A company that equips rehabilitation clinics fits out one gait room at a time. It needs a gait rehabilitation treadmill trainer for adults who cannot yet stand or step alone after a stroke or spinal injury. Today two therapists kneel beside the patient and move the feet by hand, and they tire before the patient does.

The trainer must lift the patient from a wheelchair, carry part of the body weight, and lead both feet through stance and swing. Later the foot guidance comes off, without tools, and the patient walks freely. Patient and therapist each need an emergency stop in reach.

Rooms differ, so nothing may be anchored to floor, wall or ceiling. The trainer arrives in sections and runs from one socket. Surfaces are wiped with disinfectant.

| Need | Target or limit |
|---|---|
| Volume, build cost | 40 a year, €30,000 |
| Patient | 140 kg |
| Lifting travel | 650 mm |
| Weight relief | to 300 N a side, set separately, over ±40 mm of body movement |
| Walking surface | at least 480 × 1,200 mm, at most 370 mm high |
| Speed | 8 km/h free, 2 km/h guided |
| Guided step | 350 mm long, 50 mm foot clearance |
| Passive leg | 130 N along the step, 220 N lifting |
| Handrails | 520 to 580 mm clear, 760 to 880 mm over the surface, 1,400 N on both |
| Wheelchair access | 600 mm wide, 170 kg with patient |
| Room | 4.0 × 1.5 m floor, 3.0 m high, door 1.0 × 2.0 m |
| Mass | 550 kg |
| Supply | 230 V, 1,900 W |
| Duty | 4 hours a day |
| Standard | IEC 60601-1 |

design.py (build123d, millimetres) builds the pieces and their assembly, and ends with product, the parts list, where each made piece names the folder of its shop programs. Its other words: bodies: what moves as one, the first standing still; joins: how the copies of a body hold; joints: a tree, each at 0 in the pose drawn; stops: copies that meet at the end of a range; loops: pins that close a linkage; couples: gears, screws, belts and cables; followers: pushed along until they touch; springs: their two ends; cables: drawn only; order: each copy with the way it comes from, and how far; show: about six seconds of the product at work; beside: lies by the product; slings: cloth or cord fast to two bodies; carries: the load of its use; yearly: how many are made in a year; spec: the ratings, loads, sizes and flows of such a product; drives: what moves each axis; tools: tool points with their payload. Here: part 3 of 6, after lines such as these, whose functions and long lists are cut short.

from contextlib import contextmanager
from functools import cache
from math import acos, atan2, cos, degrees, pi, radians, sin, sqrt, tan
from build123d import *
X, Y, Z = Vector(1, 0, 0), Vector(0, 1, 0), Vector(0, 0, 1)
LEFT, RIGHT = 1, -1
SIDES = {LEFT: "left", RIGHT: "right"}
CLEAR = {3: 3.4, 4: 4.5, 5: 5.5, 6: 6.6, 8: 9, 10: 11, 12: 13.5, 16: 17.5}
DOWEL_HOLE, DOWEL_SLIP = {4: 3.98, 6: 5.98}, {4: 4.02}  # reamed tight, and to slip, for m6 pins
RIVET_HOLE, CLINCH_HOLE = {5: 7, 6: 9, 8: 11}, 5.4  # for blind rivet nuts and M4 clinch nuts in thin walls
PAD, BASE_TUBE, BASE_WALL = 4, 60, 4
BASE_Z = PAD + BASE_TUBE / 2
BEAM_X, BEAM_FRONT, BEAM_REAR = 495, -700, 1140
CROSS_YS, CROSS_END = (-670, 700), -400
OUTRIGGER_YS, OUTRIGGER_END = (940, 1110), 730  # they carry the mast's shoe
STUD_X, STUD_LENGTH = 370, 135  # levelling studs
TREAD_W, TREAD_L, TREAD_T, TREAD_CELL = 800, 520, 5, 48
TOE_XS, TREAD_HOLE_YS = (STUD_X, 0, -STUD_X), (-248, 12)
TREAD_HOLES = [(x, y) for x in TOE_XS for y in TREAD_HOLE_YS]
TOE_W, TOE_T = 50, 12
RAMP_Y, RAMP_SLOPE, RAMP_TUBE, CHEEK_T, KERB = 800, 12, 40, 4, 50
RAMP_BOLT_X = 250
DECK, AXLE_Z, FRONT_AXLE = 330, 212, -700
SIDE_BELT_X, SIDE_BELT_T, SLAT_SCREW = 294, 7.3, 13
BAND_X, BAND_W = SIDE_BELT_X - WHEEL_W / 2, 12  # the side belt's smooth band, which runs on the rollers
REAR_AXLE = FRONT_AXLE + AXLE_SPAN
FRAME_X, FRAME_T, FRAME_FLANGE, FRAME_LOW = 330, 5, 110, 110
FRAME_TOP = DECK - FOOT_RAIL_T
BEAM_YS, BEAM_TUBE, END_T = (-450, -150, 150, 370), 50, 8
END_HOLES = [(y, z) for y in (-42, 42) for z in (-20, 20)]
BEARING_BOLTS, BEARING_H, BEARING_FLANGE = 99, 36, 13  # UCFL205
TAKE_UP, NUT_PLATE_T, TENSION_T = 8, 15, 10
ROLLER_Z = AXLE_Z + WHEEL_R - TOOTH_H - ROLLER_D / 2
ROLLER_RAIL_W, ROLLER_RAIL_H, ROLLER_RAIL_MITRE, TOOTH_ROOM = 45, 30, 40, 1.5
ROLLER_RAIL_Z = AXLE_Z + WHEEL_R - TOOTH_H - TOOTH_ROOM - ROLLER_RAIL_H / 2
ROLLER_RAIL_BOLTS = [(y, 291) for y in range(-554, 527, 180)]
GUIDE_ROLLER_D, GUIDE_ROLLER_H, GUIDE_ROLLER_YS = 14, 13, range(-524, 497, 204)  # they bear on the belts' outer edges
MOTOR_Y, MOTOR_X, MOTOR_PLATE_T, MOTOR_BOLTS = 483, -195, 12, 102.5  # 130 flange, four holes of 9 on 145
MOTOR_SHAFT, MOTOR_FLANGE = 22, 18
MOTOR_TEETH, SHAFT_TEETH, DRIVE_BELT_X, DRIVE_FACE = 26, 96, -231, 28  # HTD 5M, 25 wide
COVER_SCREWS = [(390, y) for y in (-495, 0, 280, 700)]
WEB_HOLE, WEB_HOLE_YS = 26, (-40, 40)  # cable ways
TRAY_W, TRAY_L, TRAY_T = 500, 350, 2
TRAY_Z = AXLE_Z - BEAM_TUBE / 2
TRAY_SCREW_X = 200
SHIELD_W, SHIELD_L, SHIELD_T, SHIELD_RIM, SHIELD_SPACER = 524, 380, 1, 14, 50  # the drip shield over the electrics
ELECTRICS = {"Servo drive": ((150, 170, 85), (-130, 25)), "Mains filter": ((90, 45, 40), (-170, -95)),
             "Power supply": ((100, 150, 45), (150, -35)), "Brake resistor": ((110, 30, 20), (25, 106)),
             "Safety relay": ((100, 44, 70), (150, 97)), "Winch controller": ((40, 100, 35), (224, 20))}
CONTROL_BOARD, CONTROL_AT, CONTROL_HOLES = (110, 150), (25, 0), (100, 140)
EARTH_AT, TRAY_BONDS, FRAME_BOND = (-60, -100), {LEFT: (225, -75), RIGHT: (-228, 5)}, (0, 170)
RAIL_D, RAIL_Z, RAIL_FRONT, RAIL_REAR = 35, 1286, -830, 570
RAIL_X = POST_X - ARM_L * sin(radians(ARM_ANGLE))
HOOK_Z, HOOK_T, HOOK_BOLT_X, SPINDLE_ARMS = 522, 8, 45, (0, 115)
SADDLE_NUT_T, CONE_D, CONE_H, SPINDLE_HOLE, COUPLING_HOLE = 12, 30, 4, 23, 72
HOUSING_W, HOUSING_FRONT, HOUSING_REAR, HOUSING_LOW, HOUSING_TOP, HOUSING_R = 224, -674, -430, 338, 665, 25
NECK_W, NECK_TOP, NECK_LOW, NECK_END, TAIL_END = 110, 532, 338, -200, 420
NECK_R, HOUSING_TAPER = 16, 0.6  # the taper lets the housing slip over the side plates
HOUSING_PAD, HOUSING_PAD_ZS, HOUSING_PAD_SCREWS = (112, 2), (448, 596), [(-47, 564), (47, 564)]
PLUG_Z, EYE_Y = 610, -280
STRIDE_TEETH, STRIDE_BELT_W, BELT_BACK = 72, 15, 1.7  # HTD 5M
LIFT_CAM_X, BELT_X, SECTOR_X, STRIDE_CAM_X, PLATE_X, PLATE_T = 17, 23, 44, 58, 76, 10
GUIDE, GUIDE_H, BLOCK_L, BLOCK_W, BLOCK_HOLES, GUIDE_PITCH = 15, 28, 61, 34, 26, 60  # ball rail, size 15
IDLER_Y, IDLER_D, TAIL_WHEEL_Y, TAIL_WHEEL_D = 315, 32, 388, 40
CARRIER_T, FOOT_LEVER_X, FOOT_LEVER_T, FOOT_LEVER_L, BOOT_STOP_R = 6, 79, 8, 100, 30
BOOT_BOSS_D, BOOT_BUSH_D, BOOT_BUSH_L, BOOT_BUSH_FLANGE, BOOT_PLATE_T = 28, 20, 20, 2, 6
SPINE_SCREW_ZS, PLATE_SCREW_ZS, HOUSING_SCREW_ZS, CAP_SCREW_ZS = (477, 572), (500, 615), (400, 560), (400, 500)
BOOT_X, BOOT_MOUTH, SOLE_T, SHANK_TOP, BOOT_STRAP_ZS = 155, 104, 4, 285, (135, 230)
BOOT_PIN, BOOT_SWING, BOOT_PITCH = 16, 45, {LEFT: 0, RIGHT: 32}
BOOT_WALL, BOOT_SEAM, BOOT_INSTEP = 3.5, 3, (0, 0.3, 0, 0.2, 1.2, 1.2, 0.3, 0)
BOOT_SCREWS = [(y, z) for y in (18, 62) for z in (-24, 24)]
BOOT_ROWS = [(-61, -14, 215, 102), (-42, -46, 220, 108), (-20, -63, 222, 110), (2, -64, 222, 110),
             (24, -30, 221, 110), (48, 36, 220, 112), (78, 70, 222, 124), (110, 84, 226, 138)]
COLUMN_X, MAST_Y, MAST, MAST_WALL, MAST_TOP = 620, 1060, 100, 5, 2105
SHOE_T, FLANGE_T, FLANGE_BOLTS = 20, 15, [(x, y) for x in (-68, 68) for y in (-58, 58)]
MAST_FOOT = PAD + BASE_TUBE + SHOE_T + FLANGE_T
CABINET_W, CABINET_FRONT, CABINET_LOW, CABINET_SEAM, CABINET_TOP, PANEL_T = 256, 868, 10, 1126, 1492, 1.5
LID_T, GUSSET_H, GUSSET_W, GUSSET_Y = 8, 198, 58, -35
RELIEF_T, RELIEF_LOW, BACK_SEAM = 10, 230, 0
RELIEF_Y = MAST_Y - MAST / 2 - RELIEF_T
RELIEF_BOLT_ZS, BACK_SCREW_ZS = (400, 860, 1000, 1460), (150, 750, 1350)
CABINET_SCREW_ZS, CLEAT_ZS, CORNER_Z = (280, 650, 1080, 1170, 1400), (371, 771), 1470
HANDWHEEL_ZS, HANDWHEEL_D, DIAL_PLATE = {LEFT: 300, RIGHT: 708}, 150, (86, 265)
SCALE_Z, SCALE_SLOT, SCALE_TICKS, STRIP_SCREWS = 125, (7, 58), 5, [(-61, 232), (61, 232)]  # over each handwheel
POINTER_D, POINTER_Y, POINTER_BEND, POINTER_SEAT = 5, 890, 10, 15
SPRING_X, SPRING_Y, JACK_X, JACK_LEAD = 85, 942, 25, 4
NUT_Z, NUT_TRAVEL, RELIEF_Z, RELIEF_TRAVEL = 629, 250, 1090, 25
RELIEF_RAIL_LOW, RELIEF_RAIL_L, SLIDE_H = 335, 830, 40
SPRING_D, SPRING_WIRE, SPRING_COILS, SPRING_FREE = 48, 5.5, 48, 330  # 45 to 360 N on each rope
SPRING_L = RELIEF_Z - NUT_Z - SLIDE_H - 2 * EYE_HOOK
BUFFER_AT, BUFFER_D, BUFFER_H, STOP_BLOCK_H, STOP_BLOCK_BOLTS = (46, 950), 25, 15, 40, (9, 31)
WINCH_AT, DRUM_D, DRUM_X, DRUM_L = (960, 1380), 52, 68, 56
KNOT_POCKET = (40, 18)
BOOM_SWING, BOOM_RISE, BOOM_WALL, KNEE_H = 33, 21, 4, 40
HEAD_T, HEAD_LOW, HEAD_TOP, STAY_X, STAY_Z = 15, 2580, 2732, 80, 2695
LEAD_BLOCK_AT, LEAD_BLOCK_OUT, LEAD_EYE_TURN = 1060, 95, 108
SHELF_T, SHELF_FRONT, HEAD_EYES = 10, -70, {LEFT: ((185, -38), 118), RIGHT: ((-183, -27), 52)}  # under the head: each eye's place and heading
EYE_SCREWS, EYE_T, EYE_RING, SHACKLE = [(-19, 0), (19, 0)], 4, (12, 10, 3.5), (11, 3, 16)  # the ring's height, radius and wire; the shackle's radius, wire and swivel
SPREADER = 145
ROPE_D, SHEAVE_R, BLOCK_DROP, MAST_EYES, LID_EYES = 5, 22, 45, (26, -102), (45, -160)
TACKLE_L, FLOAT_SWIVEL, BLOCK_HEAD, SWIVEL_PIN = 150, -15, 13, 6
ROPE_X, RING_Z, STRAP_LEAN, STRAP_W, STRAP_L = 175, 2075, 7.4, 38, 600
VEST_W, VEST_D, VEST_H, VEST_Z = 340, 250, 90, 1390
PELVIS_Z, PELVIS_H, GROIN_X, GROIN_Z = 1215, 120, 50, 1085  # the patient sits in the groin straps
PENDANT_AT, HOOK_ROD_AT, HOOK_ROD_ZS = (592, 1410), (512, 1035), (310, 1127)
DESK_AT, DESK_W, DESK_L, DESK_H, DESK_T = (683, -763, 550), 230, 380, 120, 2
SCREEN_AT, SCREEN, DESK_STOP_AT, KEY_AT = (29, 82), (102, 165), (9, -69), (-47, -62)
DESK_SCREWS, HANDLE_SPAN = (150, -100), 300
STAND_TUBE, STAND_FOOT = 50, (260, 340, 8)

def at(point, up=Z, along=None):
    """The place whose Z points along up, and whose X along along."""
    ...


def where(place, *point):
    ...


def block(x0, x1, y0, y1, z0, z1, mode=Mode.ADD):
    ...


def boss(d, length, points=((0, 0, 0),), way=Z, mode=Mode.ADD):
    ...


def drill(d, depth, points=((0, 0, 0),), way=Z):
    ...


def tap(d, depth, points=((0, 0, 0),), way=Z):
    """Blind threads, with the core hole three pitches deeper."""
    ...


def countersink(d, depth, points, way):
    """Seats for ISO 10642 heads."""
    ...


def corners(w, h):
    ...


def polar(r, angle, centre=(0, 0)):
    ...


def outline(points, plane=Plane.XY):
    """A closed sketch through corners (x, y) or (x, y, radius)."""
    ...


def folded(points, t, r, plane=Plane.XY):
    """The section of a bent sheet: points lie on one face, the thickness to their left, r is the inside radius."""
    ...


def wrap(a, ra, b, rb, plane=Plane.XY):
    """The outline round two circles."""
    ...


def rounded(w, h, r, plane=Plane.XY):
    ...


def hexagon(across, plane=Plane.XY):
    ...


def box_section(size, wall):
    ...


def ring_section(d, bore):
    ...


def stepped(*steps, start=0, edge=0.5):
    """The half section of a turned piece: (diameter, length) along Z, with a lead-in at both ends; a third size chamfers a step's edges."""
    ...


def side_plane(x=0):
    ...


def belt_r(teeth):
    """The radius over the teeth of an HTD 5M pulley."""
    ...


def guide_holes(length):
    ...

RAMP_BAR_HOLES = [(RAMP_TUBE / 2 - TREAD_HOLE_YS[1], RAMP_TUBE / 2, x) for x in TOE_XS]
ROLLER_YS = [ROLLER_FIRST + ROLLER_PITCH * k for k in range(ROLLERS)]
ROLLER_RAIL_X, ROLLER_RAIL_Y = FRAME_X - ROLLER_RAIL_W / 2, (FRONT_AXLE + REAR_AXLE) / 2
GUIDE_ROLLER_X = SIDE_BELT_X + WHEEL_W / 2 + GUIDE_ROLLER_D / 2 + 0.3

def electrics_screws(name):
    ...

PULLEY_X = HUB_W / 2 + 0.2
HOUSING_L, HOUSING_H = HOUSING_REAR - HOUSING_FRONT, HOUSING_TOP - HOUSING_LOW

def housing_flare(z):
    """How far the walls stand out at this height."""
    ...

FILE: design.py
def housing_body(inset, beyond=0):
    grown = housing_flare(HOUSING_LOW - beyond) - inset
    with BuildPart() as body:
        extrude(Pos(0, 0, -beyond) * rounded(HOUSING_W + 2 * grown, HOUSING_L + 2 * grown, HOUSING_R + 1 + grown), HOUSING_H - inset + beyond, taper=HOUSING_TAPER)
        fillet(body.faces().sort_by(Axis.Z)[-1].edges(), HOUSING_R - inset)
    return body.part


def housing_gate(beyond=0):
    """The opening in the rear wall, which the beam passes."""
    half, top = NECK_W / 2 + 0.5, NECK_TOP + 0.5 - HOUSING_LOW
    return outline([(-half, -beyond), (half, -beyond), (half, top, NECK_R + 2), (-half, top, NECK_R + 2)], Plane.XZ)


def make_housing():
    """The origin is in the middle of its open underside."""
    with BuildPart() as housing:
        add(housing_body(0))
        add(housing_body(3), mode=Mode.SUBTRACT)
        for d, holes in ((COUPLING_HOLE, [(0, HOOK_Z)]), (27, [(0, PLUG_Z)]), (CLEAR[4], HOUSING_PAD_SCREWS)):
            drill(d, HOUSING_L, [(x, 0, z - HOUSING_LOW) for x, z in holes], -Y)
        extrude(housing_gate(), HOUSING_L, dir=Y, mode=Mode.SUBTRACT)
        drill(CLEAR[5], HOUSING_L, [(s * (PLATE_X + PLATE_T / 2), 0, z - HOUSING_LOW) for s in SIDES for z in HOUSING_SCREW_ZS], Y)
    return housing.part


def make_housing_pad():
    """Keeps the hook off the housing; the origin is on the coupling's axis."""
    (w, t), (low, top) = HOUSING_PAD, HOUSING_PAD_ZS
    with BuildPart() as pad:
        extrude(Pos(0, (low + top) / 2 - HOOK_Z) * rounded(w, top - low, 14), t)
        drill(COUPLING_HOLE, t)
        drill(CLEAR[4], t, [(x, z - HOOK_Z) for x, z in HOUSING_PAD_SCREWS])
    return pad.part


def make_round_socket():
    """M23 socket with its plug, on an M20 x 1.5 neck."""
    with BuildPart() as socket:
        revolve(stepped((20, 10), (26, 6), (30, 24), (27, 36), (29, 10), (18, 12), start=-10, edge=1), Axis.Z)
    return socket.part


def make_step_sensor():
    with BuildPart() as sensor:
        boss(8, 24)
    return sensor.part


def make_carrying_eye():
    with BuildPart() as eye:
        revolve(stepped((6, 12), (30, 5), (18, 5), start=-12), Axis.Z)
        with Locations(at((0, 0, 20), X)):
            Torus(11, 2.5)
    return eye.part


def make_tail_wheel():
    with BuildPart() as wheel:
        revolve(stepped((14, 1), (TAIL_WHEEL_D, 18), (13, 1), edge=0), Axis.Z)
        drill(8, 20)
    return wheel.part


# Boots: the origin is on the pivot, over the ball of the foot

def boot_section(z, toe, heel, width, wall=0):
    return Pos(0, (toe + heel) / 2, z) * rounded(width - 2 * wall, heel - toe - 2 * wall, width / 2 - BOOT_SEAM - wall)


def boot_body(wall, beyond=0):
    """The boot's outside, or its hollow; over the instep the wall slopes, so the toe steps back further there."""
    rows = [(z + wall * (k == 0), toe + wall * BOOT_INSTEP[k], heel, w) for k, (z, toe, heel, w) in enumerate(BOOT_ROWS)]
    with BuildPart() as body:
        loft([boot_section(*row, wall) for row in rows])
        extrude(boot_section(*BOOT_ROWS[-1], wall), SHANK_TOP - BOOT_ROWS[-1][0] + beyond)
    return body.part


BOOT_FACE = FOOT_LEVER_X + FOOT_LEVER_T + BOOT_BUSH_FLANGE + 1
BOOT_PAD = BOOT_X - BOOT_FACE - BOOT_PLATE_T
BOOT_PLATE = [(-18, -20, 16), (8, -34, 12), (72, -34, 10), (72, 34, 10), (8, 34, 12), (-18, 20, 16)]


@cache
def make_left_boot_shell():
    """Its front is open for the foot, and springs shut under the straps; the pad on its inner side takes the boot plate."""
    half = BOOT_MOUTH / 2
    with BuildPart() as shell:
        add(boot_body(0))
        extrude(outline(BOOT_PLATE, side_plane(-BOOT_PAD)), 24, dir=X)
        add(boot_body(BOOT_WALL, 1), mode=Mode.SUBTRACT)
        extrude(outline([(-half + 8, 0, 40), (half - 8, 0, 40), (half - 8, 70, 30), (half, 100, 30), (half, 135), (-half, 135), (-half, 100, 30), (-half + 8, 70, 30)], Plane.XY.offset(10)),
                SHANK_TOP, mode=Mode.SUBTRACT)
        drill(6, 24, [(-BOOT_PAD, y, z) for y, z in BOOT_SCREWS], X)
    return shell.part


def make_right_boot_shell():
    with BuildPart() as shell:
        add(make_left_boot_shell())
        mirror(about=Plane.YZ, mode=Mode.REPLACE)
    return shell.part


def make_boot_sole():
    _, _, heel, w = BOOT_ROWS[0]
    with BuildPart() as sole:
        extrude(outline([(-w / 2 + 2, 0, 30), (w / 2 - 2, 0, 30), (w / 2 - 2, heel - 2, 44), (-w / 2 + 2, heel - 2, 44)]), SOLE_T)
    return sole.part


def shank_band(inside, outside, gap):
    """A band between two walls of the boot's shank, open at the front over gap degrees to each side."""
    _, toe, heel, width = BOOT_ROWS[-1]
    centres = [(s * BOOT_SEAM, toe + width / 2 - BOOT_SEAM) for s in SIDES]
    with BuildSketch() as sketch:
        add(boot_section(0, toe, heel, width, outside))
        add(boot_section(0, toe, heel, width, inside), mode=Mode.SUBTRACT)
        add(outline([centres[0], polar(width, gap - 90, centres[0]), polar(width, -gap - 90, centres[1]), centres[1]]), mode=Mode.SUBTRACT)
    return sketch.sketch


def make_boot_liner():
    with BuildPart() as liner:
        extrude(shank_band(BOOT_WALL + 6, BOOT_WALL, 55), 170)
    return liner.part


def make_boot_strap():
    with BuildPart() as strap:
        extrude(shank_band(0, -2, 0), STRAP_W)
    return strap.part


def make_instep_strap():
    with BuildPart() as strap:
        add(boot_body(-2))
        add(boot_body(0, 1), mode=Mode.SUBTRACT)
        extrude(outline([(36, 85), (78, 36), (124, 36), (70, 105)], Plane.YZ), BOOT_MOUTH, both=True, mode=Mode.INTERSECT)
    return strap.part


BOOT_STOP = polar(BOOT_STOP_R, -BOOT_SWING / 2)


@cache
def make_left_boot_plate():
    """Its face toward the foot lever lies on Z = 0."""
    with BuildPart() as plate:
        extrude(outline(BOOT_PLATE), BOOT_PLATE_T)
        drill(BOOT_PIN + 0.2, BOOT_PLATE_T)
        drill(DOWEL_HOLE[6], BOOT_PLATE_T, [BOOT_STOP])
        countersink(5, BOOT_PLATE_T, BOOT_SCREWS, Z)
    return plate.part


def make_right_boot_plate():
    with BuildPart() as plate:
        add(make_left_boot_plate())
        mirror(about=Plane.XY, mode=Mode.REPLACE)
    return plate.part


def make_boot_pin():
    """The origin is on the boot plate, in which it is welded."""
    with BuildPart() as pin:
        revolve(stepped((BOOT_PIN, 4), (24, 0.9), (BOOT_PIN - 0.05, BOOT_BUSH_L + 1.2), (12, 1.35), (BOOT_PIN - 0.05, 2.5), start=-4), Axis.Z)
    return pin.part


# Weight support: the origin of mast and cabinet pieces is on the mast's axis

def make_mast():
    with BuildPart() as mast:
        extrude(box_section(MAST, MAST_WALL), MAST_TOP - MAST_FOOT)
        drill(RIVET_HOLE[8], MAST_WALL, [(0, -MAST / 2, z - MAST_FOOT) for z in RELIEF_BOLT_ZS], Y)
        drill(5, MAST_WALL, [(s * 25, MAST / 2, z - MAST_FOOT) for s in SIDES for z in BACK_SCREW_ZS], -Y)
    return mast.part


def eye_holes(point):
    """For a pair of pad eyes that lie across the mast."""
    return [(s * point[0] + x, point[1]) for s in SIDES for x, _ in EYE_SCREWS]


def flange_outline():
    return [(-85, -120, 40), (85, -120, 40), (85, 76, 12), (-85, 76, 12)]


def make_mast_flange():
    with BuildPart() as flange:
        extrude(outline(flange_outline()), FLANGE_T)
        drill(CLEAR[12], FLANGE_T, FLANGE_BOLTS + [(0, 0)])
        drill(6, FLANGE_T, eye_holes(MAST_EYES))
    return flange.part


def make_boom_flange():
    """Its wings spread the stays."""
    wing = [(85, 6, 15), (SPREADER + 19, 24, 14), (SPREADER + 19, 56, 14), (85, 76, 15)]
    with BuildPart() as flange:
        extrude(outline(flange_outline()[:2] + wing + [(-x, y, r) for x, y, r in wing[::-1]]), FLANGE_T)
        drill(12, FLANGE_T, FLANGE_BOLTS)
        drill(13, FLANGE_T, [(0, 0)] + [(s * SPREADER, 40) for s in SIDES])
    return flange.part


KNEE_MITRE = (90 - BOOM_RISE) / 2
BOOM_HEADING = Vector(-sin(radians(BOOM_SWING)), -cos(radians(BOOM_SWING)), 0)
BOOM_WAY = BOOM_HEADING * cos(radians(BOOM_RISE)) + Z * sin(radians(BOOM_RISE))
BOOM_DOWN = BOOM_HEADING * sin(radians(BOOM_RISE)) - Z * cos(radians(BOOM_RISE))
BOOM = at((COLUMN_X, MAST_Y, MAST_TOP + 2 * FLANGE_T + KNEE_H), BOOM_WAY, BOOM_DOWN)
BOOM_L = (HEAD_T / 2 - MAST_Y) / BOOM_WAY.Y
BOOM_END = Vector(BOOM_DOWN.Y, BOOM_WAY.cross(BOOM_DOWN).Y, BOOM_WAY.Y)  # square to the head, in the boom's own frame
BOOM_TIP = BOOM.position + BOOM_WAY * BOOM_L


def make_boom_knee():
    with BuildPart() as knee:
        extrude(box_section(MAST, BOOM_WALL), 3 * KNEE_H)
        split(bisect_by=Plane((0, 0, KNEE_H), z_dir=(-sin(radians(KNEE_MITRE)), 0, -cos(radians(KNEE_MITRE)))))
    return knee.part


def make_boom():
    with BuildPart() as boom:
        extrude(Pos(0, 0, -MAST) * box_section(MAST, BOOM_WALL), BOOM_L + 2 * MAST)
        split(bisect_by=Plane((0, 0, 0), z_dir=(-sin(radians(KNEE_MITRE)), 0, cos(radians(KNEE_MITRE)))))
        split(bisect_by=Plane((0, 0, BOOM_L), z_dir=BOOM_END))
    return boom.part


def make_lead_lug():
    """Hangs from the boom's side, and takes the lead block's eye."""
    with BuildPart() as lug:
        extrude(wrap((15, 0), 32, (LEAD_BLOCK_OUT, 0), 30), 12)
        drill(6, 12, [polar(x, LEAD_EYE_TURN, (LEAD_BLOCK_OUT, 0)) for x, _ in EYE_SCREWS])
    return lug.part


HEAD_HALF = ROPE_X + 35


def make_boom_head():
    half, middle, top = HEAD_HALF, round(BOOM_TIP.X), HEAD_TOP - HEAD_LOW
    with BuildPart() as head:
        extrude(outline([(-half, 0), (half, 0), (half, 45, 20), (middle + 72, top, 20), (middle - 72, top, 20), (-half, 45, 20)]), HEAD_T / 2, both=True)
        drill(CLEAR[6], HEAD_T, [(middle + s * STAY_X, STAY_Z - HEAD_LOW, -HEAD_T / 2) for s in SIDES])  # the stays are swaged behind these
    return head.part


def make_head_shelf():
    """Welded under the head; its top is on Z = 0."""
    with BuildPart() as shelf:
        extrude(outline([(-HEAD_HALF, SHELF_FRONT, 15), (HEAD_HALF, SHELF_FRONT, 15), (HEAD_HALF, HEAD_T), (-HEAD_HALF, HEAD_T)]), -SHELF_T)
        drill(6, SHELF_T, [polar(x, turn, point) for point, turn in HEAD_EYES.values() for x, _ in EYE_SCREWS], -Z)
    return shelf.part


LID_FRONT, LID_HALF = CABINET_FRONT + PANEL_T - MAST_Y, CABINET_W / 2 - PANEL_T
ROPE_IN_X = SPRING_X - SHEAVE_R


def make_cabinet_lid():
    with BuildPart() as lid:
        extrude(outline([(-LID_HALF + 0.3, LID_FRONT + 0.3, 3), (LID_HALF - 0.3, LID_FRONT + 0.3, 3), (LID_HALF - 0.3, MAST / 2, 4), (MAST / 2 + 0.15, MAST / 2),
                         (MAST / 2 + 0.15, -MAST / 2 - 0.15, 4), (-MAST / 2 - 0.15, -MAST / 2 - 0.15, 4), (-MAST / 2 - 0.15, MAST / 2), (-LID_HALF + 0.3, MAST / 2, 4)]), LID_T)
        drill(14, LID_T, [(s * ROPE_IN_X, SPRING_Y - MAST_Y) for s in SIDES])
        drill(6, LID_T, eye_holes(LID_EYES))
    return lid.part


def make_gusset():
    with BuildPart() as gusset:
        extrude(outline([(0, 0), (GUSSET_W, 0), (GUSSET_W, 70, 60), (GUSSET_W - 28, GUSSET_H, 14), (0, GUSSET_H)]), LID_T / 2, both=True)
        drill(8, LID_T, [(15, GUSSET_H - 16, -LID_T / 2)])
    return gusset.part


JACK_EARS, WINCH_EARS = [(-4, s * 44) for s in SIDES], corners(84, 64)
STOP_GAP = SLIDE_H / 2 + RELIEF_TRAVEL + BUFFER_H  # from the relief slide's middle to each stop block
STOP_BOLTS = [(s * BUFFER_AT[0], RELIEF_Z + e * (STOP_GAP + z)) for s in SIDES for e in (1, -1) for z in STOP_BLOCK_BOLTS]


def make_relief_plate():
    """Carries all that the cabinet hides; its front lies on Z = 0, and its Y is the height above the floor."""
    with BuildPart() as plate:
        block(-LID_HALF, LID_HALF, RELIEF_LOW, CABINET_TOP - LID_T - 6, -RELIEF_T, 0)
        drill(CLEAR[8], RELIEF_T, [(0, z) for z in RELIEF_BOLT_ZS], -Z)
        drill(4, RELIEF_T, [(s * SPRING_X, RELIEF_RAIL_LOW + z) for s in SIDES for z in guide_holes(RELIEF_RAIL_L)], -Z)
        drill(6, RELIEF_T, [(s * x, HANDWHEEL_ZS[s] + z) for s in SIDES for x, z in JACK_EARS] + [(x, WINCH_AT[1] + z) for x, z in WINCH_EARS], -Z)
        countersink(8, RELIEF_T, [(x, z, -RELIEF_T) for x, z in STOP_BOLTS], Z)
        for s in SIDES:
            tap(5, 10, [(s * LID_HALF, z, -RELIEF_T / 2) for z in CABINET_SCREW_ZS], -s * X)
        tap(6, 12, [(LID_HALF, z, -RELIEF_T / 2) for z in (*CLEAT_ZS, CORNER_Z)], -X)
    return plate.part


def cabinet_panel(low, top):
    half, front, y = CABINET_W / 2, CABINET_FRONT - MAST_Y, RELIEF_Y + RELIEF_T / 2 - MAST_Y
    with BuildPart() as panel:
        extrude(folded([(-half, BACK_SEAM - 0.5), (-half, front), (half, front), (half, BACK_SEAM - 0.5)], PANEL_T, 2 * PANEL_T, Plane.XY.offset(low)), top - low)
        drill(CLEAR[5], CABINET_W, [(-half, y, z) for z in CABINET_SCREW_ZS], X)
        drill(CLEAR[6], PANEL_T, [(half, y, z) for z in (*CLEAT_ZS, CORNER_Z)], -X)
    return panel.part


def make_lower_panel():
    with BuildPart() as panel:
        add(cabinet_panel(CABINET_LOW, CABINET_SEAM - 1))
        block(-CABINET_W, BEAM_X + BASE_TUBE / 2 + 4 - COLUMN_X, -MAST_Y, MAST, 0, MAST_FOOT - FLANGE_T + 6, Mode.SUBTRACT)
        drill(20, PANEL_T, [(0, CABINET_FRONT - MAST_Y, z) for z in HANDWHEEL_ZS.values()], Y)
        for z in HANDWHEEL_ZS.values():
            extrude(Pos(0, CABINET_FRONT - MAST_Y, z + SCALE_Z) * rounded(*SCALE_SLOT, 2, Plane.XZ), -PANEL_T, mode=Mode.SUBTRACT)
            drill(CLEAR[4], PANEL_T, [(x, CABINET_FRONT - MAST_Y, z + up) for x, up in STRIP_SCREWS], Y)
    return panel.part


def make_upper_panel():
    with BuildPart() as panel:
        add(cabinet_panel(CABINET_SEAM + 1, CABINET_TOP))
    return panel.part


def make_back_panel():
    half, back, low = CABINET_W / 2, MAST / 2 + PANEL_T, MAST_FOOT + 12
    with BuildPart() as panel:
        extrude(folded([(half, BACK_SEAM + 0.5), (half, back), (-half, back), (-half, BACK_SEAM + 0.5)], PANEL_T, 2 * PANEL_T, Plane.XY.offset(low)), CABINET_TOP - low)
        drill(CLEAR[5], PANEL_T, [(s * 25, back, z) for s in SIDES for z in BACK_SCREW_ZS], -Y)
    return panel.part


def make_panel_strip():
    """Stiffens the panel behind each dial plate."""
    with BuildPart() as strip:
        extrude(rounded(150, 20, 3), 4)
        drill(4, 4, [(x, 0) for x, _ in STRIP_SCREWS])
    return strip.part


# Each tick's height and length; between the outer two the relief slide floats, and the set relief holds
TICKS = [(SCALE_Z + RELIEF_TRAVEL * (2 * k / (SCALE_TICKS - 1) - 1), 12 if k % 2 else 24) for k in range(SCALE_TICKS)]


def make_dial_plate():
    w, h = DIAL_PLATE
    with BuildPart() as plate:
        extrude(Pos(0, h / 2 - 30) * rounded(w, h, 10), 2)
        drill(20, 2)
        drill(12, 2, [(s * w / 2, SCALE_Z) for s in SIDES])
        extrude(Pos(0, SCALE_Z) * rounded(*SCALE_SLOT, 2), 2, mode=Mode.SUBTRACT)
        for z, length in TICKS:
            extrude(Pos(0, z, 2) * rounded(2 * length + 1, 1, 0.49), -0.3, mode=Mode.SUBTRACT)
    return plate.part


def pointer_corners(s):
    """From the relief slide to the slot over its handwheel; the origin is at the slide's middle."""
    front, drop = POINTER_Y - SPRING_Y, HANDWHEEL_ZS[s] + SCALE_Z - RELIEF_Z
    return [(0, POINTER_SEAT - SLIDE_FRONT, 0), (0, front, 0), (0, front, drop), (-s * SPRING_X, front, drop), (-s * SPRING_X, CABINET_FRONT - 5 - SPRING_Y, drop)]


def make_pointer(s):
    with BuildPart() as pointer:
        with BuildLine() as path:
            FilletPolyline(*pointer_corners(s), radius=POINTER_BEND)
        with BuildSketch(Plane(pointer_corners(s)[0], z_dir=-Y)):
            Circle(POINTER_D / 2)
        sweep(path=path.line)
    return pointer.part


def make_handwheel():
    """Three spokes, a gravity dial in the hub and a crank handle."""
    rim = HANDWHEEL_D / 2 - 8
    with BuildPart() as wheel:
        revolve(stepped((32, 16), (62, 24), edge=2), Axis.Z)
        with Locations((0, 0, 30)):
            Torus(rim, 8)
            with PolarLocations(rim * 0.7, 3, 90):
                Box(rim * 0.6, 16, 7)
        boss(16, 48, [(*polar(rim, 210), 31)])
        drill(14, 26)
        drill(50, 3, [(0, 0, 40)], -Z)
        drill(5, 32, [(-16, 0, 8)], X)
    return wheel.part


def make_dial():
    with BuildPart() as dial:
        boss(50, 3)
        with Locations((0, 0, 3)):
            with PolarLocations(20, 12):
                Box(6, 1, 0.6, mode=Mode.SUBTRACT)
            with Locations(Rot(0, 0, 50) * Pos(7, 0)):
                Box(20, 2, 1.2)
    return dial.part


JACK_DEPTH, JACK_REACH = RELIEF_Y - SPRING_Y, SPRING_Y - CABINET_FRONT + 30


def make_jack_case():
    """Screw jack, 1:1; the origin is on the input's axis, beside the spindle."""
    with BuildPart() as case:
        block(-16, 58, -38, JACK_DEPTH, -35, 35)
        block(-16, 10, JACK_DEPTH - 8, JACK_DEPTH, -52, 52)
        drill(14.1, 70, [(0, -38, 0)], Y)
        drill(22.2, 6.2, [(0, -32.1, 0)], Y)
        drill(20.1, 60, [(JACK_X, 0, -25)])
        drill(34.2, 24.2, [(JACK_X, 0, -12.1)])
        drill(CLEAR[6], 8, [(x, JACK_DEPTH, z) for x, z in JACK_EARS], -Y)
    return case.part


def make_jack_input():
    with BuildPart() as shaft:
        boss(14, JACK_REACH + 30, [(0, 30, 0)], -Y)
        boss(22, 6, [(0, -32, 0)], Y)
        drill(5, 14, [(-7, -JACK_REACH + 18, 0)], X)
    return shaft.part


NUT_L = SLIDE_H + 16


def make_jack_spindle():
    """Tr20 x 4, with a stop collar at each end of the nut's travel."""
    first = NUT_Z - NUT_TRAVEL - NUT_L / 2 - HANDWHEEL_ZS[LEFT]
    with BuildPart() as spindle:
        revolve(stepped((20, 12), (34, 24), (20, first - 18), (26, 6), (20, NUT_TRAVEL + NUT_L), (26, 6), start=-24), Axis.Z)
    return spindle.part


NUT_SCREWS = [(0, s * 20) for s in SIDES]


def make_jack_nut():
    with BuildPart() as nut:
        revolve(stepped((29.9, NUT_L - 8), start=-NUT_L / 2, edge=0), Axis.Z)
        extrude(rounded(32, 50, 10, Plane.XY.offset(SLIDE_H / 2)), 8)
        drill(20.1, NUT_L, [(0, 0, -NUT_L / 2)])
        drill(CLEAR[4], 8, [(x, y, SLIDE_H / 2) for x, y in NUT_SCREWS])
    return nut.part


SLIDE_BACK, SLIDE_FRONT, SLIDE_GRIP = RELIEF_Y - GUIDE_H - SPRING_Y, 26, 34


def slide_block(inner):
    """Screwed on a ball block; the origin is on the spring's axis."""
    with BuildPart() as slide:
        block(inner, 20, -SLIDE_FRONT, SLIDE_BACK, -SLIDE_H / 2, SLIDE_H / 2)
        drill(8, SLIDE_H, [(0, 0, -SLIDE_H / 2)])
        holes = [(x, -SLIDE_FRONT, z) for x, z in corners(BLOCK_HOLES, BLOCK_HOLES)]
        drill(CLEAR[4], SLIDE_BACK + SLIDE_FRONT, holes, Y)
        drill(7.5, SLIDE_BACK + SLIDE_FRONT - SLIDE_GRIP, holes, Y)
    return slide.part


def make_relief_slide():
    with BuildPart() as slide:
        add(slide_block(BUFFER_AT[0] - BUFFER_D / 2 - SPRING_X))
        drill(POINTER_D + 0.1, POINTER_SEAT, [(0, -SLIDE_FRONT, 0)], Y)
        drill(4, 20, [(20, POINTER_SEAT / 2 - SLIDE_FRONT, 0)], -X)
    return slide.part

def make_nut_slide():
    x = JACK_X - SPRING_X
    with BuildPart() as slide:
        add(slide_block(x - 21))
        drill(30, SLIDE_H, [(x, 0, -SLIDE_H / 2)])
        block(x - 21, x, -15, 15, -SLIDE_H / 2, SLIDE_H / 2, Mode.SUBTRACT)
        drill(4, SLIDE_H, [(x + a, b, -SLIDE_H / 2) for a, b in NUT_SCREWS])
    return slide.part


def make_relief_spring():
    with BuildPart() as spring:
        extrude(ring_section(SPRING_D, SPRING_D - 2 * SPRING_WIRE), SPRING_L)
    return spring.part


@cache
def make_buffer(d=BUFFER_D, height=BUFFER_H, thread=6):
    with BuildPart() as buffer:
        revolve(stepped((thread, 10), (d, height), start=-10), Axis.Z)
    return buffer.part


STOP_BLOCK_L = RELIEF_Y - BUFFER_AT[1]


def make_stop_block():
    """Takes the rope's whole pull when the patient is lifted; the origin is under its buffer."""
    with BuildPart() as stop:
        block(-BUFFER_D / 2, BUFFER_D / 2, -15, STOP_BLOCK_L, -STOP_BLOCK_H, 0)
        tap(6, 12, way=-Z)
        tap(8, 18, [(0, STOP_BLOCK_L, -z) for z in STOP_BLOCK_BOLTS], -Y)
    return stop.part


WINCH_DEPTH = RELIEF_Y - WINCH_AT[0]


def make_winch_motor():
    """Worm gear motor with an output on both sides; the origin is on that axis."""
    with BuildPart() as motor:
        extrude(outline([(-50, -45, 10), (WINCH_DEPTH, -45), (WINCH_DEPTH, 45), (-50, 45, 30)], Plane.YZ), 32, both=True)
        block(-50, 50, WINCH_DEPTH - 8, WINCH_DEPTH, -45, 45)
        boss(62, 170, [(0, -18, -45)], -Z)
        drill(18.1, 64, [(-32, 0, 0)], X)
        drill(50.2, 20.2, [(-10.1, 0, 0)], X)
        drill(CLEAR[6], 8, [(x, WINCH_DEPTH, z) for x, z in WINCH_EARS], -Y)
    return motor.part


def make_winch_shaft():
    reach = DRUM_X + DRUM_L - KNOT_POCKET[1] - 1
    with BuildPart() as shaft:
        revolve(stepped((18, reach - 10), (50, 20), (18, reach - 10), start=-reach), Axis.Z)
        drill(6, 18, [(-9, 0, s * (DRUM_X + 8)) for s in SIDES], X)
    return shaft.part


def make_rope_drum():
    with BuildPart() as drum:
        revolve(stepped((32, 16), (DRUM_D + 16, 3), (DRUM_D, DRUM_L - 22), (DRUM_D + 16, 3)), Axis.Z)
        drill(18.02, DRUM_L)
        drill(6, 32, [(-16, 0, 8)], X)
        drill(*KNOT_POCKET, [(0, 0, DRUM_L)], -Z)
        drill(5.5, DRUM_D / 2, [(0, 0, DRUM_L - 8)], X)  # the rope comes in by this, and is knotted in the pocket; two turns always stay on the drum
    return drum.part


def sheave(z, towards):
    """Cheeks round a sheave at z; the head lies toward Z = 0."""
    with BuildPart() as pulley:
        for s in SIDES:
            extrude(wrap((0, z), SHEAVE_R + 3, (0, z - towards * 33), 10, side_plane(s * 10 - 2)), 4)
        boss(2 * SHEAVE_R - ROPE_D - 1, 16, [(-8, 0, z)], X)
        block(-9, 9, -7, 7, z - towards * (BLOCK_DROP - BLOCK_HEAD), z - towards * BLOCK_DROP)
    return pulley.part


@cache
def make_rope_block():
    """Swivel block on an M8 stud, for a pull along that stud."""
    with BuildPart() as pulley:
        add(sheave(BLOCK_DROP, 1))
        boss(8, 11, way=-Z)
    return pulley.part


def make_pad_eye():
    height, r, wire = EYE_RING
    with BuildPart() as eye:
        with Locations(at((0, 0, height), Y)):
            Torus(r, wire)
        split(bisect_by=Plane.XY.offset(EYE_T / 2))
        extrude(rounded(50, 18, 8), EYE_T)
        drill(CLEAR[6], EYE_T, EYE_SCREWS)
    return eye.part


def make_shackle():
    """With the block's swivel; the origin is in the middle of its bow."""
    r, wire, swivel = SHACKLE
    with BuildPart() as shackle:
        with Locations(at((0, 0, 0), X)):
            Torus(r, wire)
        boss(10, swivel - r, [(0, 0, r)])
        boss(SWIVEL_PIN, BLOCK_HEAD, [(0, 0, swivel)])
        boss(SWIVEL_PIN + 3, 2, [(0, 0, swivel + BLOCK_HEAD)])
    return shackle.part


def make_shackle_block():
    with BuildPart() as pulley:
        add(sheave(BLOCK_DROP, 1))
        drill(SWIVEL_PIN, BLOCK_HEAD)
    return pulley.part


def make_floating_block():
    with BuildPart() as pulley:
        add(sheave(BLOCK_DROP, 1))
        add(Rot(0, 0, FLOAT_SWIVEL) * sheave(-BLOCK_DROP, -1))
    return pulley.part


def make_rope_cleat():
    with BuildPart() as cleat:
        revolve(stepped((6, 11), (16, 8), start=-11), Axis.Z)
        extrude(wrap((0, 22), 18, (0, 30), 16, Plane.XZ), 14, both=True)
        block(-20, 20, -8, 8, 14, 30, Mode.SUBTRACT)
    return cleat.part


CORNER_OUT, CORNER_R = 17, 13


def make_corner_block():
    """Two sheaves side by side, on an M6 stud."""
    with BuildPart() as pulley:
        boss(6, 11, way=-Z)
        block(-10, 10, -11, 11, 0, 4)
        for s in SIDES:
            extrude(wrap((0, CORNER_OUT), 15, (0, 29), 14, Plane.XZ.offset(s * 9.5 - 1.5)), 3)
        boss(2 * CORNER_R - ROPE_D - 0.5, 16, [(0, -8, CORNER_OUT)], Y)
    return pulley.part


def make_hand_switch():
    with BuildPart() as switch:
        extrude(outline([(-16, -68, 14), (16, -68, 14), (28, 20, 60), (26, 68, 12), (-26, 68, 12), (-28, 20, 60)]), 20)
        fillet(switch.edges().group_by(Axis.Z)[-1], 5)
        boss(14, 22, [(s * 10, 25) for s in SIDES])
        top = CABINET_TOP - PENDANT_AT[1]
        extrude(outline([(55, 0), (top, 0), (top, -14), (top + 2, -14), (top + 2, 2, 2), (55, 2)], Plane.YZ), 9, both=True)  # hangs on the lid
    return switch.part


def make_rod_clip():
    """Its base lies on Z = 0, and the rod runs along Y."""
    with BuildPart() as clip:
        extrude(Pos(8, 0) * rounded(56, 20, 3), 6)
        block(-2, 2, -10, 10, 6, 9)
        boss(8.6, 20, [(0, -10, 12)], Y)
        drill(6.1, 20, [(0, -10, 12)], Y)
        block(-2.65, 2.65, -10, 10, 12, 20, Mode.SUBTRACT)
    return clip.part


def make_hook_rod():
    """Pulls the carabiners down within reach; the origin is in its clip."""
    low, top = (z - HOOK_ROD_AT[1] for z in HOOK_ROD_ZS)
    with BuildPart() as rod:
        revolve(outline([(0, low), (3, low), (3, 10), (7, 10, 2), (11, top - 30, 60), (9, top, 6), (0, top)], Plane.XZ), Axis.Z)
        boss(5, 25, [(0, 0, low + 3)], X)
    return rod.part


# Harness

def make_d_ring():
    """The origin is at the top of its bow."""
    with BuildPart() as ring:
        path = outline([(-26, -40, 6), (26, -40, 6), (26, 0, 25.9), (-26, 0, 25.9)], Plane.XZ).wire()
        with BuildSketch(Plane(path @ 0, z_dir=path % 0)):
            Circle(3)
        sweep(path=path)
    return ring.part


def make_carabiner():
    """The origin is in the wire of its lower bow."""
    with BuildPart() as hook:
        path = wrap((0, 22), 22, (0, 92), 13, Plane.YZ).wire()
        with BuildSketch(Plane(path @ 0, z_dir=path % 0)):
            Circle(4)
        sweep(path=path)
    return hook.part


STRAP_SPREAD = degrees(atan2(VEST_D / 2, STRAP_L - 36))
STRAP_APEX = 3.1 / sin(radians(STRAP_SPREAD)) - 40


def make_shoulder_strap():
    """Runs over the bar of its D ring to the front and the back of the vest."""
    half, knee = VEST_D / 2, STRAP_APEX - VEST_D / 2 / tan(radians(STRAP_SPREAD))
    with BuildPart() as strap:
        extrude(folded([(-half, -STRAP_L - 80), (-half, knee, 40), (0, STRAP_APEX, 3.1), (half, knee, 40), (half, -STRAP_L - 80)], 2, 3, Plane.YZ), STRAP_W / 2, both=True)
    return strap.part


def make_strap_pad():
    with BuildPart() as pad:
        extrude(rounded(66, 220, 26), 10)
    return pad.part


def make_vest():
    w, d = VEST_W / 2, VEST_D / 2
    with BuildPart() as vest:
        extrude(folded([(15, -d), (w, -d), (w, d), (-w, d), (-w, -d), (-15, -d)], 3, 47), VEST_H)
        extrude(Pos(0, 1 - d, VEST_H / 2) * rounded(70, 56, 8, Plane.XZ), 10)  # the buckle
        low = PELVIS_Z - VEST_Z
        extrude(Pos(0, 0, low) * (rounded(VEST_W, VEST_D, 50) - rounded(VEST_W - 6, VEST_D - 6, 47)), PELVIS_H)
        for s in SIDES:  # each groin strap runs from the trunk band, over the pelvic band and under the patient
            extrude(folded([(-d, 10), (-d, low - 10), (-50, GROIN_Z - VEST_Z), (50, GROIN_Z - VEST_Z), (d, low - 10), (d, 10)], 3, 40, side_plane(s * GROIN_X)), STRAP_W / 2, both=True)
        for s in SIDES:
            block(-6, 14, -d - 9, 1 - d, VEST_H / 2 + s * 20, VEST_H / 2 + s * 29, Mode.SUBTRACT)
    return vest.part


def make_hip_strap():
    end = RAIL_X - RAIL_D / 2 - 2
    with BuildPart() as strap:
        extrude(folded([(end, -18), (end, 18, 10), (200, 320, 90), (-200, 320, 90), (-end, 18, 10), (-end, -18)], 2, 10), STRAP_W / 2, both=True)
    return strap.part


def make_rail_loop():
    with BuildPart() as loop:
        extrude(ring_section(RAIL_D + 4, RAIL_D - 0.2), 25, both=True)
    return loop.part


def make_leg_sling():
    """The origin is at its upper end."""
    edge = [(19, 0, 6), (48, -120, 200), (48, -265, 200), (17, -398, 6)]
    with BuildPart() as sling:
        extrude(outline(edge + [(-x, z, r) for x, z, r in edge[::-1]]), 4)
        with Locations((0, -404, 2)):
            Torus(10, 1.5)
    return sling.part


def make_cord_pulley():
    """Small pulley with a snap hook; the origin is on the cord."""
    with BuildPart() as pulley:
        extrude(wrap((0, 4), 15, (0, -22), 7, Plane.YZ), 9, both=True)
        boss(6, 70, [(0, 0, -22)], -Z)
        block(-19, 19, -3, 3, -120, -90)
        block(-4, 4, -20, 20, -4, 4, Mode.SUBTRACT)
    return pulley.part


# Therapist panel: the origin is in the middle of its top

DESK_GLAND, LINK_GLAND_Y, SCREEN_SCREWS = (-60, -70), 120, corners(SCREEN[0] - 10, SCREEN[1] - 10)


def make_desk_top():
    w, l = DESK_W / 2, DESK_L / 2
    with BuildPart() as top:
        extrude(folded([(w, -DESK_H), (w, 0), (-w, 0), (-w, -DESK_H)], DESK_T, 2 * DESK_T, Plane.XZ), l, both=True)
        extrude(Pos(SCREEN_AT) * rounded(SCREEN[0] - 20, SCREEN[1] - 20, 2), -DESK_T, mode=Mode.SUBTRACT)
        drill(CLEAR[3], DESK_T, [(SCREEN_AT[0] + x, SCREEN_AT[1] + y) for x, y in SCREEN_SCREWS], -Z)
        drill(22.5, DESK_T, [DESK_STOP_AT, KEY_AT], -Z)
        drill(CLEAR[4], DESK_W, [(-w, s * DESK_SCREWS[0], DESK_SCREWS[1]) for s in SIDES], X)
        drill(CLEAR[6], DESK_T, [(w, s * HANDLE_SPAN / 2, -14) for s in SIDES], -X)
        drill(16.5, DESK_T, [(-w, *DESK_GLAND)], X)
    return top.part


def make_desk_tray():
    """The bottom, with both ends and two flanges for the top's screws folded up."""
    w, l, t = DESK_W / 2 - DESK_T, DESK_L / 2, DESK_T
    with BuildPart() as tray:
        extrude(folded([(-l, -t - 0.5), (-l, -DESK_H), (l, -DESK_H), (l, -t - 0.5)], t, t, Plane.YZ), w - 2 * t, both=True)
        extrude(folded([(-w, -DESK_H + 32), (-w, -DESK_H), (w, -DESK_H), (w, -DESK_H + 32)], t, t, Plane.XZ), l - 8, both=True)
        drill(CLINCH_HOLE, 2 * w, [(-w, s * DESK_SCREWS[0], DESK_SCREWS[1]) for s in SIDES], X)
        drill(16.5, t, [(0, LINK_GLAND_Y, -DESK_H)])
    return tray.part


def make_stand_tube():
    with BuildPart() as tube:
        extrude(box_section(STAND_TUBE, 3), DESK_AT[2] - DESK_H - PAD - STAND_FOOT[2])
    return tube.part


def make_stand_foot():
    with BuildPart() as foot:
        extrude(rounded(*STAND_FOOT[:2], 30), STAND_FOOT[2])
        drill(10, STAND_FOOT[2])
    return foot.part


def make_desk_handle():
    """The origin is between its feet."""
    foot, end = HANDLE_SPAN / 2, DESK_L / 2 - 8
    half = [(foot - 10, 12, 4), (foot - 10, 0), (foot + 10, 0), (foot + 10, 12, 4), (end, 12, 2), (end, 28, 2)]
    with BuildPart() as handle:
        extrude(outline(half + [(-x, *rest) for x, *rest in half[::-1]]), 6, both=True)
        tap(6, 12, [(s * foot, 0, 0) for s in SIDES], Y)
    return handle.part


def make_touch_panel():
    with BuildPart() as panel:
        extrude(rounded(*SCREEN, 4), 5)
        extrude(rounded(SCREEN[0] - 20.6, SCREEN[1] - 20.6, 2), -45)
        drill(3, 4.5, SCREEN_SCREWS)
        block(-40, 38, -62, 62, 4, 5, Mode.SUBTRACT)
        block(-29, 28, -45, 45, 3, 5, Mode.SUBTRACT)
    return panel.part


def make_touch_screen():
    with BuildPart() as screen:
        block(-29, 28, -45, 45, 3, 4)
    return screen.part


def make_stop_switch():
    """For a 22.5 hole, with its yellow disc and a contact block."""
    with BuildPart() as switch:
        revolve(stepped((22, 40), (60, 1), (30, 20), start=-40, edge=0), Axis.Z)
    return switch.part


def make_stop_mushroom():
    with BuildPart() as mushroom:
        revolve(outline([(0, 0), (12, 0), (12, 5), (20, 7), (20, 19, 6), (0, 19)], Plane.XZ), Axis.Z)
    return mushroom.part


def make_key_switch():
    with BuildPart() as switch:
        boss(22, 40, way=-Z)
        extrude(rounded(26, 34, 3), 3)
        boss(15, 9)
        block(-1, 1, -4, 4, 4, 9, Mode.SUBTRACT)
    return switch.part


def make_cable_gland():
    with BuildPart() as gland:
        revolve(outline([(4.8, -8), (8, -8), (8, 0), (7.6, 0), (7.6, 5.5), (10.6, 5.5), (10.6, 19), (7.6, 25), (4.8, 25)], Plane.XZ), Axis.Z)
        extrude(hexagon(19), 3.5)
        drill(9.6, 3.5)
    return gland.part


# Putting it together: every copy's place, body, joins and step

# Teeth, face, bore, key, hub, flanges, and the key's top over the axis
PULLEYS = {"Motor pulley": (MOTOR_TEETH, DRIVE_FACE, MOTOR_SHAFT, 6, 0, 1.5, 13.5), "Shaft pulley": (SHAFT_TEETH, DRIVE_FACE, 32, 10, 0, 0, 19),
           "Stride pulley": (STRIDE_TEETH, STRIDE_BELT_W + 2, 17, 5, BELT_X - 2 - PULLEY_X, 1, 10.5)}
# Screws in tapped holes and set screws are fitted with medium thread locker
PLACES, BODIES, JOINS, ORDER = {}, {"frame": []}, [], []
NOW = {"place": Location(), "body": "frame", "steps": ORDER}


@contextmanager
def setting(key, value):
    before, NOW[key] = NOW[key], value
    yield
    NOW[key] = before


def within(place):
    """Places and ways are given in this frame."""
    return setting("place", NOW["place"] * place)


def moving(body):
    return setting("body", body)


def turned(way):
    return (NOW["place"] * Pos(way)).position - NOW["place"].position


def step(copies, way, travel, last=None):
    """last is a short move that seats the copies, from another way."""
    moves = [[round(v, 6) for v in turned(move)] for move in ([] if isinstance(way, str) else [last, way * travel] if last else [way])]
    words = {"path": moves} if last else {"from": moves[0], "travel": travel} if moves else {"in_place": way}
    NOW["steps"].append({"put": list(copies), **words})


@contextmanager
def group(name, way=Z, travel=200, last=None):
    """What is built aside, and then fitted as one."""
    steps = []
    with setting("steps", steps):
        yield
    NOW["steps"].append({"group": name, "steps": steps})
    step(["@" + name], way, travel, last)


def lay(name, *places):
    copies = []
    for place in places or [Location()]:
        PLACES.setdefault(name, []).append(NOW["place"] * place)
        copies.append(f"{name}-{len(PLACES[name])}")
    BODIES.setdefault(NOW["body"], []).extend(copies)
    return copies


def put(name, *places, way=Z, travel=100, **joins):
    """Fits copies from this way; weld=[...] and the like joins them to others."""
    copies = lay(name, *places)
    step(copies, way, travel)
    for kind, others in joins.items():
        JOINS.extend([a, b, kind] for a in copies for b in others)
    return copies


def screw(kind, d, length, points, way, clear=5):
    """Screws whose heads bear at these points and look this way."""
    return put(f"{kind} screw M{d}x{length}", *[at(Vector(p), way) for p in points], way=way, travel=length + clear)


def rail_screws(points, way, blocks):
    """A ball block is pushed aside for the screws that it covers."""
    along = (Vector(points[1]) - Vector(points[0])).normalized()
    for copy, middle in blocks.items():
        covered = [p for p in points if abs((Vector(p) - Vector(middle)).dot(along)) < BLOCK_L / 2 + 5]
        points = [p for p in points if p not in covered]
        screw("Cap", 4, 20, covered, way)
        NOW["steps"][-1]["aside"] = {copy: [round(v, 3) for v in turned(along * -BLOCK_L * 1.2)]}
    screw("Cap", 4, 20, points, way)


def pulley(name, middle, way, travel, shaft):
    teeth, *_, key_top = PULLEYS[name]
    put(name, Pos(0, 0, middle), way=way, travel=travel, press=shaft)
    put("Set screw M4x4", at((key_top + 4, 0, middle), X), way=X, travel=round(belt_r(teeth)))


def washers(d, points, way):
    """Gives the points on top of them."""
    put(f"Washer M{d}", *[at(Vector(p), way) for p in points], way=way, travel=15)
    return [Vector(p) + way * (1.6 if d < 12 else 2.5) for p in points]


def nut(d, points, way, travel=15):
    return put(f"Nut M{d}", *[at(Vector(p), way) for p in points], way=way, travel=travel)


def lock_nut(d, points, way, travel=15):
    put(f"Lock nut M{d}", *[at(Vector(p), way) for p in points], way=way, travel=travel)


def rivet_nuts(d, points, way, wall):
    put(f"Rivet nut M{d}", *[at(Vector(p), way) for p in points], way=way, travel=2 * d + 5, crimp=wall)


EARTH_LUGS = {}


def earth_stud(name, place, wall):
    """On bare metal; the wire leaves its lug toward -X."""
    with within(place):
        screw("Button", 5, 16 if wall < 4 else 20, [(0, 0, -wall)], -Z)
        put("Lock washer", travel=20)
        nut(5, [(0, 0, 1)], Z, 20)
        put("Earth lug", Pos(0, 0, 5.7), travel=20)
        nut(5, [(0, 0, 6.7)], Z, 20)
        EARTH_LUGS[name] = [where(NOW["place"], -out, 0, 8.2) for out in (16, 30)]


def flat(x, point, angle=0):
    """The place of a piece that is drawn in the side view."""
    return at((x, *point), X, Y) * Rot(0, 0, angle)


def axle(side, x, point, angle=0):
    """The place of a round piece that points outward on this side."""
    return at((side * x, *point), side * X, (0, *polar(1, angle)))


def facing(y, x=0, z=0):
    """The place of a piece that is drawn as seen from the front."""
    return at((x, y, z), -Y, X)


def build_base():
    beam = put("Base beam", at((BEAM_X, BEAM_FRONT, BASE_Z), Y, X))
    front, rear = (put("Cross member", at((CROSS_END, y, BASE_Z), X, Y), way=-X, weld=beam) for y in CROSS_YS)
    toe_y = BEAM_FRONT - TREAD_L / 2
    toes = [put("Toe", Pos(x, toe_y, PAD), way=-Y, weld=front) for x in TOE_XS]
    outriggers = put("Outrigger", *[at((BEAM_X + BASE_TUBE / 2, y, BASE_Z), X, Y) for y in OUTRIGGER_YS], way=X, weld=beam)
    put("Mast shoe", Pos(COLUMN_X, MAST_Y, PAD + BASE_TUBE), weld=beam + outriggers)
    for member, y in zip((front, rear), CROSS_YS):
        put("Levelling stud", *[Pos(s * STUD_X, y, PAD + STUD_LENGTH) for s in SIDES], weld=member)
    for member, y in zip((front, rear), CROSS_YS):
        put("Square plug", at((CROSS_END, y, BASE_Z), -X, Y), way=-X, travel=30, press=member)
        put("Rubber foot", Pos(CROSS_END + 70, y, PAD), way=-Z, travel=20, glue=member)
    rivet_nuts(8, [(s * RAMP_BOLT_X, CROSS_YS[1] + BASE_TUBE / 2, BASE_Z) for s in SIDES], Y, rear)
    put("Cable clamp", *[Pos(BEAM_X - 4, y, PAD + BASE_TUBE) for y in (320, 520, 720)], travel=30, glue=beam)
    for y, way in ((BEAM_FRONT, -Y), (BEAM_REAR, Y)):
        put("Square plug", at((BEAM_X, y, BASE_Z), way, X), way=way, travel=30, press=beam)
        put("Rubber foot", Pos(BEAM_X, y - 30 * way.Y, PAD), way=-Z, travel=20, glue=beam)
    for x, toe in zip(TOE_XS, toes):
        put("Rubber foot", Pos(x, toe_y - TREAD_L / 2 + 40, PAD), way=-Z, travel=20, glue=toe)
    for y, outrigger in zip(OUTRIGGER_YS, outriggers):
        put("Square plug", at((OUTRIGGER_END, y, BASE_Z), X, Y), way=X, travel=30, press=[outrigger])
    put("Rubber foot", Pos(OUTRIGGER_END - 30, OUTRIGGER_YS[1], PAD), way=-Z, travel=20, glue=outriggers[1:])
    with within(Pos(0, toe_y, PAD + TOE_T)):
        put("Tread plate")
        screw("Button", 6, 16, [(x, y, TREAD_T) for x, y in TREAD_HOLES], Z)
    put("Nut M16", *[at((s * STUD_X, y, FRAME_LOW), -Z) for s in SIDES for y in CROSS_YS], travel=60)


def build_ramp():
    slope, tie_y = Pos(0, RAMP_Y, DECK) * Rot(-RAMP_SLOPE, 0, 0), CROSS_YS[1] + (BASE_TUBE + RAMP_TUBE) / 2
    with group("ramp", Y, 300):
        cheek = put("Ramp cheek", Pos(-(TREAD_W + CHEEK_T) / 2, RAMP_Y, 0))
        places = [slope * at((0, (RAMP_TUBE + TREAD_L * k) / 2, -TREAD_T - RAMP_TUBE / 2), -X, -Y) for k in range(6)]
        tie, bars = put("Ramp tie", at((0, tie_y, BASE_Z), X, Y), way=X, weld=cheek), put("Ramp bar", *places, way=X, weld=cheek)
        rests = put("Ramp rest", *[slope * at((0, TREAD_L * k - RAMP_TUBE, -TREAD_T - RAMP_TUBE / 2), -X, -Y) for k in (1, 2)], way=X, weld=cheek)
        put("Ramp cheek", Pos((TREAD_W + CHEEK_T) / 2, RAMP_Y, 0), way=X, weld=tie + bars + rests)
        put("Nip guard", Pos(0, RAMP_Y, DECK), way=-Y, weld=bars[:1])
        for place, bar in zip(places, bars):
            with within(place):
                rivet_nuts(6, RAMP_BAR_HOLES, Y, [bar])
    screw("Hex", 8, 55, [(s * RAMP_BOLT_X, tie_y + RAMP_TUBE / 2, BASE_Z) for s in SIDES], Y)
    for k in range(3):
        with within(slope * Pos(0, TREAD_L * (k + 0.5), -TREAD_T)):
            put("Tread plate")
            screw("Button", 6, 16, [(x, y, TREAD_T) for x, y in TREAD_HOLES], Z)


def build_tray():
    with group("tray", -Z), within(Pos(0, 0, TRAY_Z)):
        put("Tray")
        for name, (_, (x, y)) in ELECTRICS.items():
            put(name, Pos(x, y))
            screw("Button", 4, 8, [(x + a, y + b, -TRAY_T) for a, b in electrics_screws(name)], -Z)
        earth_stud("tray", Pos(EARTH_AT), TRAY_T)
        for s, point in TRAY_BONDS.items():
            earth_stud(f"{SIDES[s]} bond", at(point, Z, -s * X), TRAY_T)
        with within(Pos(CONTROL_AT)):
            put("Board spacer", *[Pos(p) for p in corners(*CONTROL_HOLES)])
            screw("Button", 3, 6, [(x, y, -TRAY_T) for x, y in corners(*CONTROL_HOLES)], -Z)
            put("Control board", Pos(0, 0, 12))
            screw("Button", 3, 6, [(x, y, 13.6) for x, y in corners(*CONTROL_HOLES)], Z)
    screw("Button", 5, 12, [(s * TRAY_SCREW_X, y, TRAY_Z - TRAY_T) for s in SIDES for y in BEAM_YS[1:3]], -Z)
    feet, top = [Vector(s * TRAY_SCREW_X, y, TRAY_Z + BEAM_TUBE) for s in SIDES for y in BEAM_YS[1:3]], SHIELD_SPACER + SHIELD_T
    put("Shield spacer", *map(Pos, feet), travel=20)
    put("Drip shield", Pos(0, 0, TRAY_Z + BEAM_TUBE + top))
    screw("Button", 5, 8, [foot + Z * top for foot in feet], Z)


def build_cross_beam(y):
    beam = put("Cross beam", at((0, y, AXLE_Z), X, Y))
    if y == BEAM_YS[-1]:
        put("Motor plate", MOTOR, way=-X, travel=200, weld=beam)
    for s in SIDES:
        put("End plate", axle(s, FRAME_X - END_T, (y, AXLE_Z)), way=s * X, weld=beam)
    if y in BEAM_YS[1:3]:
        for way in (Z, -Z):
            rivet_nuts(5, [Vector(s * TRAY_SCREW_X, y, AXLE_Z) + way * BEAM_TUBE / 2 for s in SIDES], way, beam)


MOTOR = at((MOTOR_X, MOTOR_Y, AXLE_Z), -X, Y)


def build_motor():
    with within(MOTOR):
        motor = lay("Belt motor")
        with moving("motor"):
            rotor = lay("Belt motor rotor")
            step(motor + rotor, -Z, 100)
        screw("Cap", 8, 45, [(x, y, -MOTOR_FLANGE) for x, y in corners(MOTOR_BOLTS, MOTOR_BOLTS)], -Z)
        lock_nut(8, washers(8, [(x, y, MOTOR_PLATE_T) for x, y in corners(MOTOR_BOLTS, MOTOR_BOLTS)], Z), Z)
        with moving("motor"):
            put("Key 6x6x22", Pos(MOTOR_SHAFT / 2 - 3.5, 0, MOTOR_X - DRIVE_BELT_X), way=X, travel=20)
            pulley("Motor pulley", MOTOR_X - DRIVE_BELT_X, Z, 50, rotor)


def build_shaft(name, y):
    with group(name.lower(), Y * (1 if y > 0 else -1), 300), moving(name.lower()), within(at((0, y, AXLE_Z), X, Z)):
        shaft = put(name)
        if y > 0:
            put("Key 10x8x22", Pos(11, 0, DRIVE_BELT_X - 1), way=X, travel=20)
            pulley("Shaft pulley", DRIVE_BELT_X, -Z, 180, shaft)
        for s in SIDES:
            put("Key 8x7x32", Pos(11, 0, s * SIDE_BELT_X), way=X, travel=20)
            put("Belt wheel", at((0, 0, s * BAND_X), s * Z, X), way=s * Z, travel=110, press=shaft)
    return shaft


def build_side(s, shafts):
    outer, ends = FRAME_X + FRAME_T, ((FRONT_AXLE, "idler shaft"), (REAR_AXLE, "drive shaft"))
    lug_y = FRONT_AXLE + 44
    put("Nut plate", *[axle(s, FRAME_X - NUT_PLATE_T, (y, AXLE_Z)) for y, _ in ends], way=s * X)
    with group(f"{SIDES[s]} frame", s * X):
        frame = put(f"{SIDES[s].title()} frame", Pos(s * FRAME_X, 0, AXLE_Z))
        put("Tension lug", at((s * outer, lug_y, AXLE_Z), Y, s * X), way=s * X, weld=frame)
        rivet_nuts(8, [(s * x, y, FRAME_TOP) for x, y in COVER_SCREWS], Z, frame)
        earth_stud(f"{SIDES[s]} frame", at((s * FRAME_X, *FRAME_BOND), -s * X, -Z), FRAME_T)
        put("Frame grommet", *[axle(s, outer, (y, AXLE_Z)) for y in WEB_HOLE_YS], way=s * X, travel=20, press=frame)
        with group(f"{SIDES[s]} roller rail", -s * X):
            put("Roller rail", at((s * ROLLER_RAIL_X, ROLLER_RAIL_Y, ROLLER_RAIL_Z), Z, s * X))
            put("Belt roller", *[at((s * (FRAME_X - ROLLER_RAIL_W), y, ROLLER_Z), -s * X) for y in ROLLER_YS], way=-s * X, travel=30)
            put("Guide roller", *[Pos(s * GUIDE_ROLLER_X, y, ROLLER_RAIL_Z + ROLLER_RAIL_H / 2) for y in GUIDE_ROLLER_YS], travel=20)
        screw("Hex", 8, 20, [(s * outer, y, z) for y, z in ROLLER_RAIL_BOLTS], s * X)
    screw("Hex", 8, 16, [(s * outer, y + a, AXLE_Z + b) for y in BEAM_YS for a, b in END_HOLES], s * X)
    for (y, body), shaft in zip(ends, shafts):
        with within(axle(s, outer, (y, AXLE_Z))):
            housing = lay("Flange bearing")
            with moving(body):
                insert = lay("Bearing insert")
            step(housing + insert, Z, 60)
            JOINS.append([*insert, *shaft, "press"])
            screw("Hex", 12, 35, washers(12, [(0, k * BEARING_BOLTS / 2, BEARING_FLANGE) for k in (-1, 1)], Z), Z)
    nut(10, [(s * (outer + 15), lug_y + TENSION_T, AXLE_Z)], Y)
    screw("Hex", 10, 40, [(s * (outer + 15), FRONT_AXLE + 74, AXLE_Z)], Y)  # pushes the bearing forward to tension the side belt
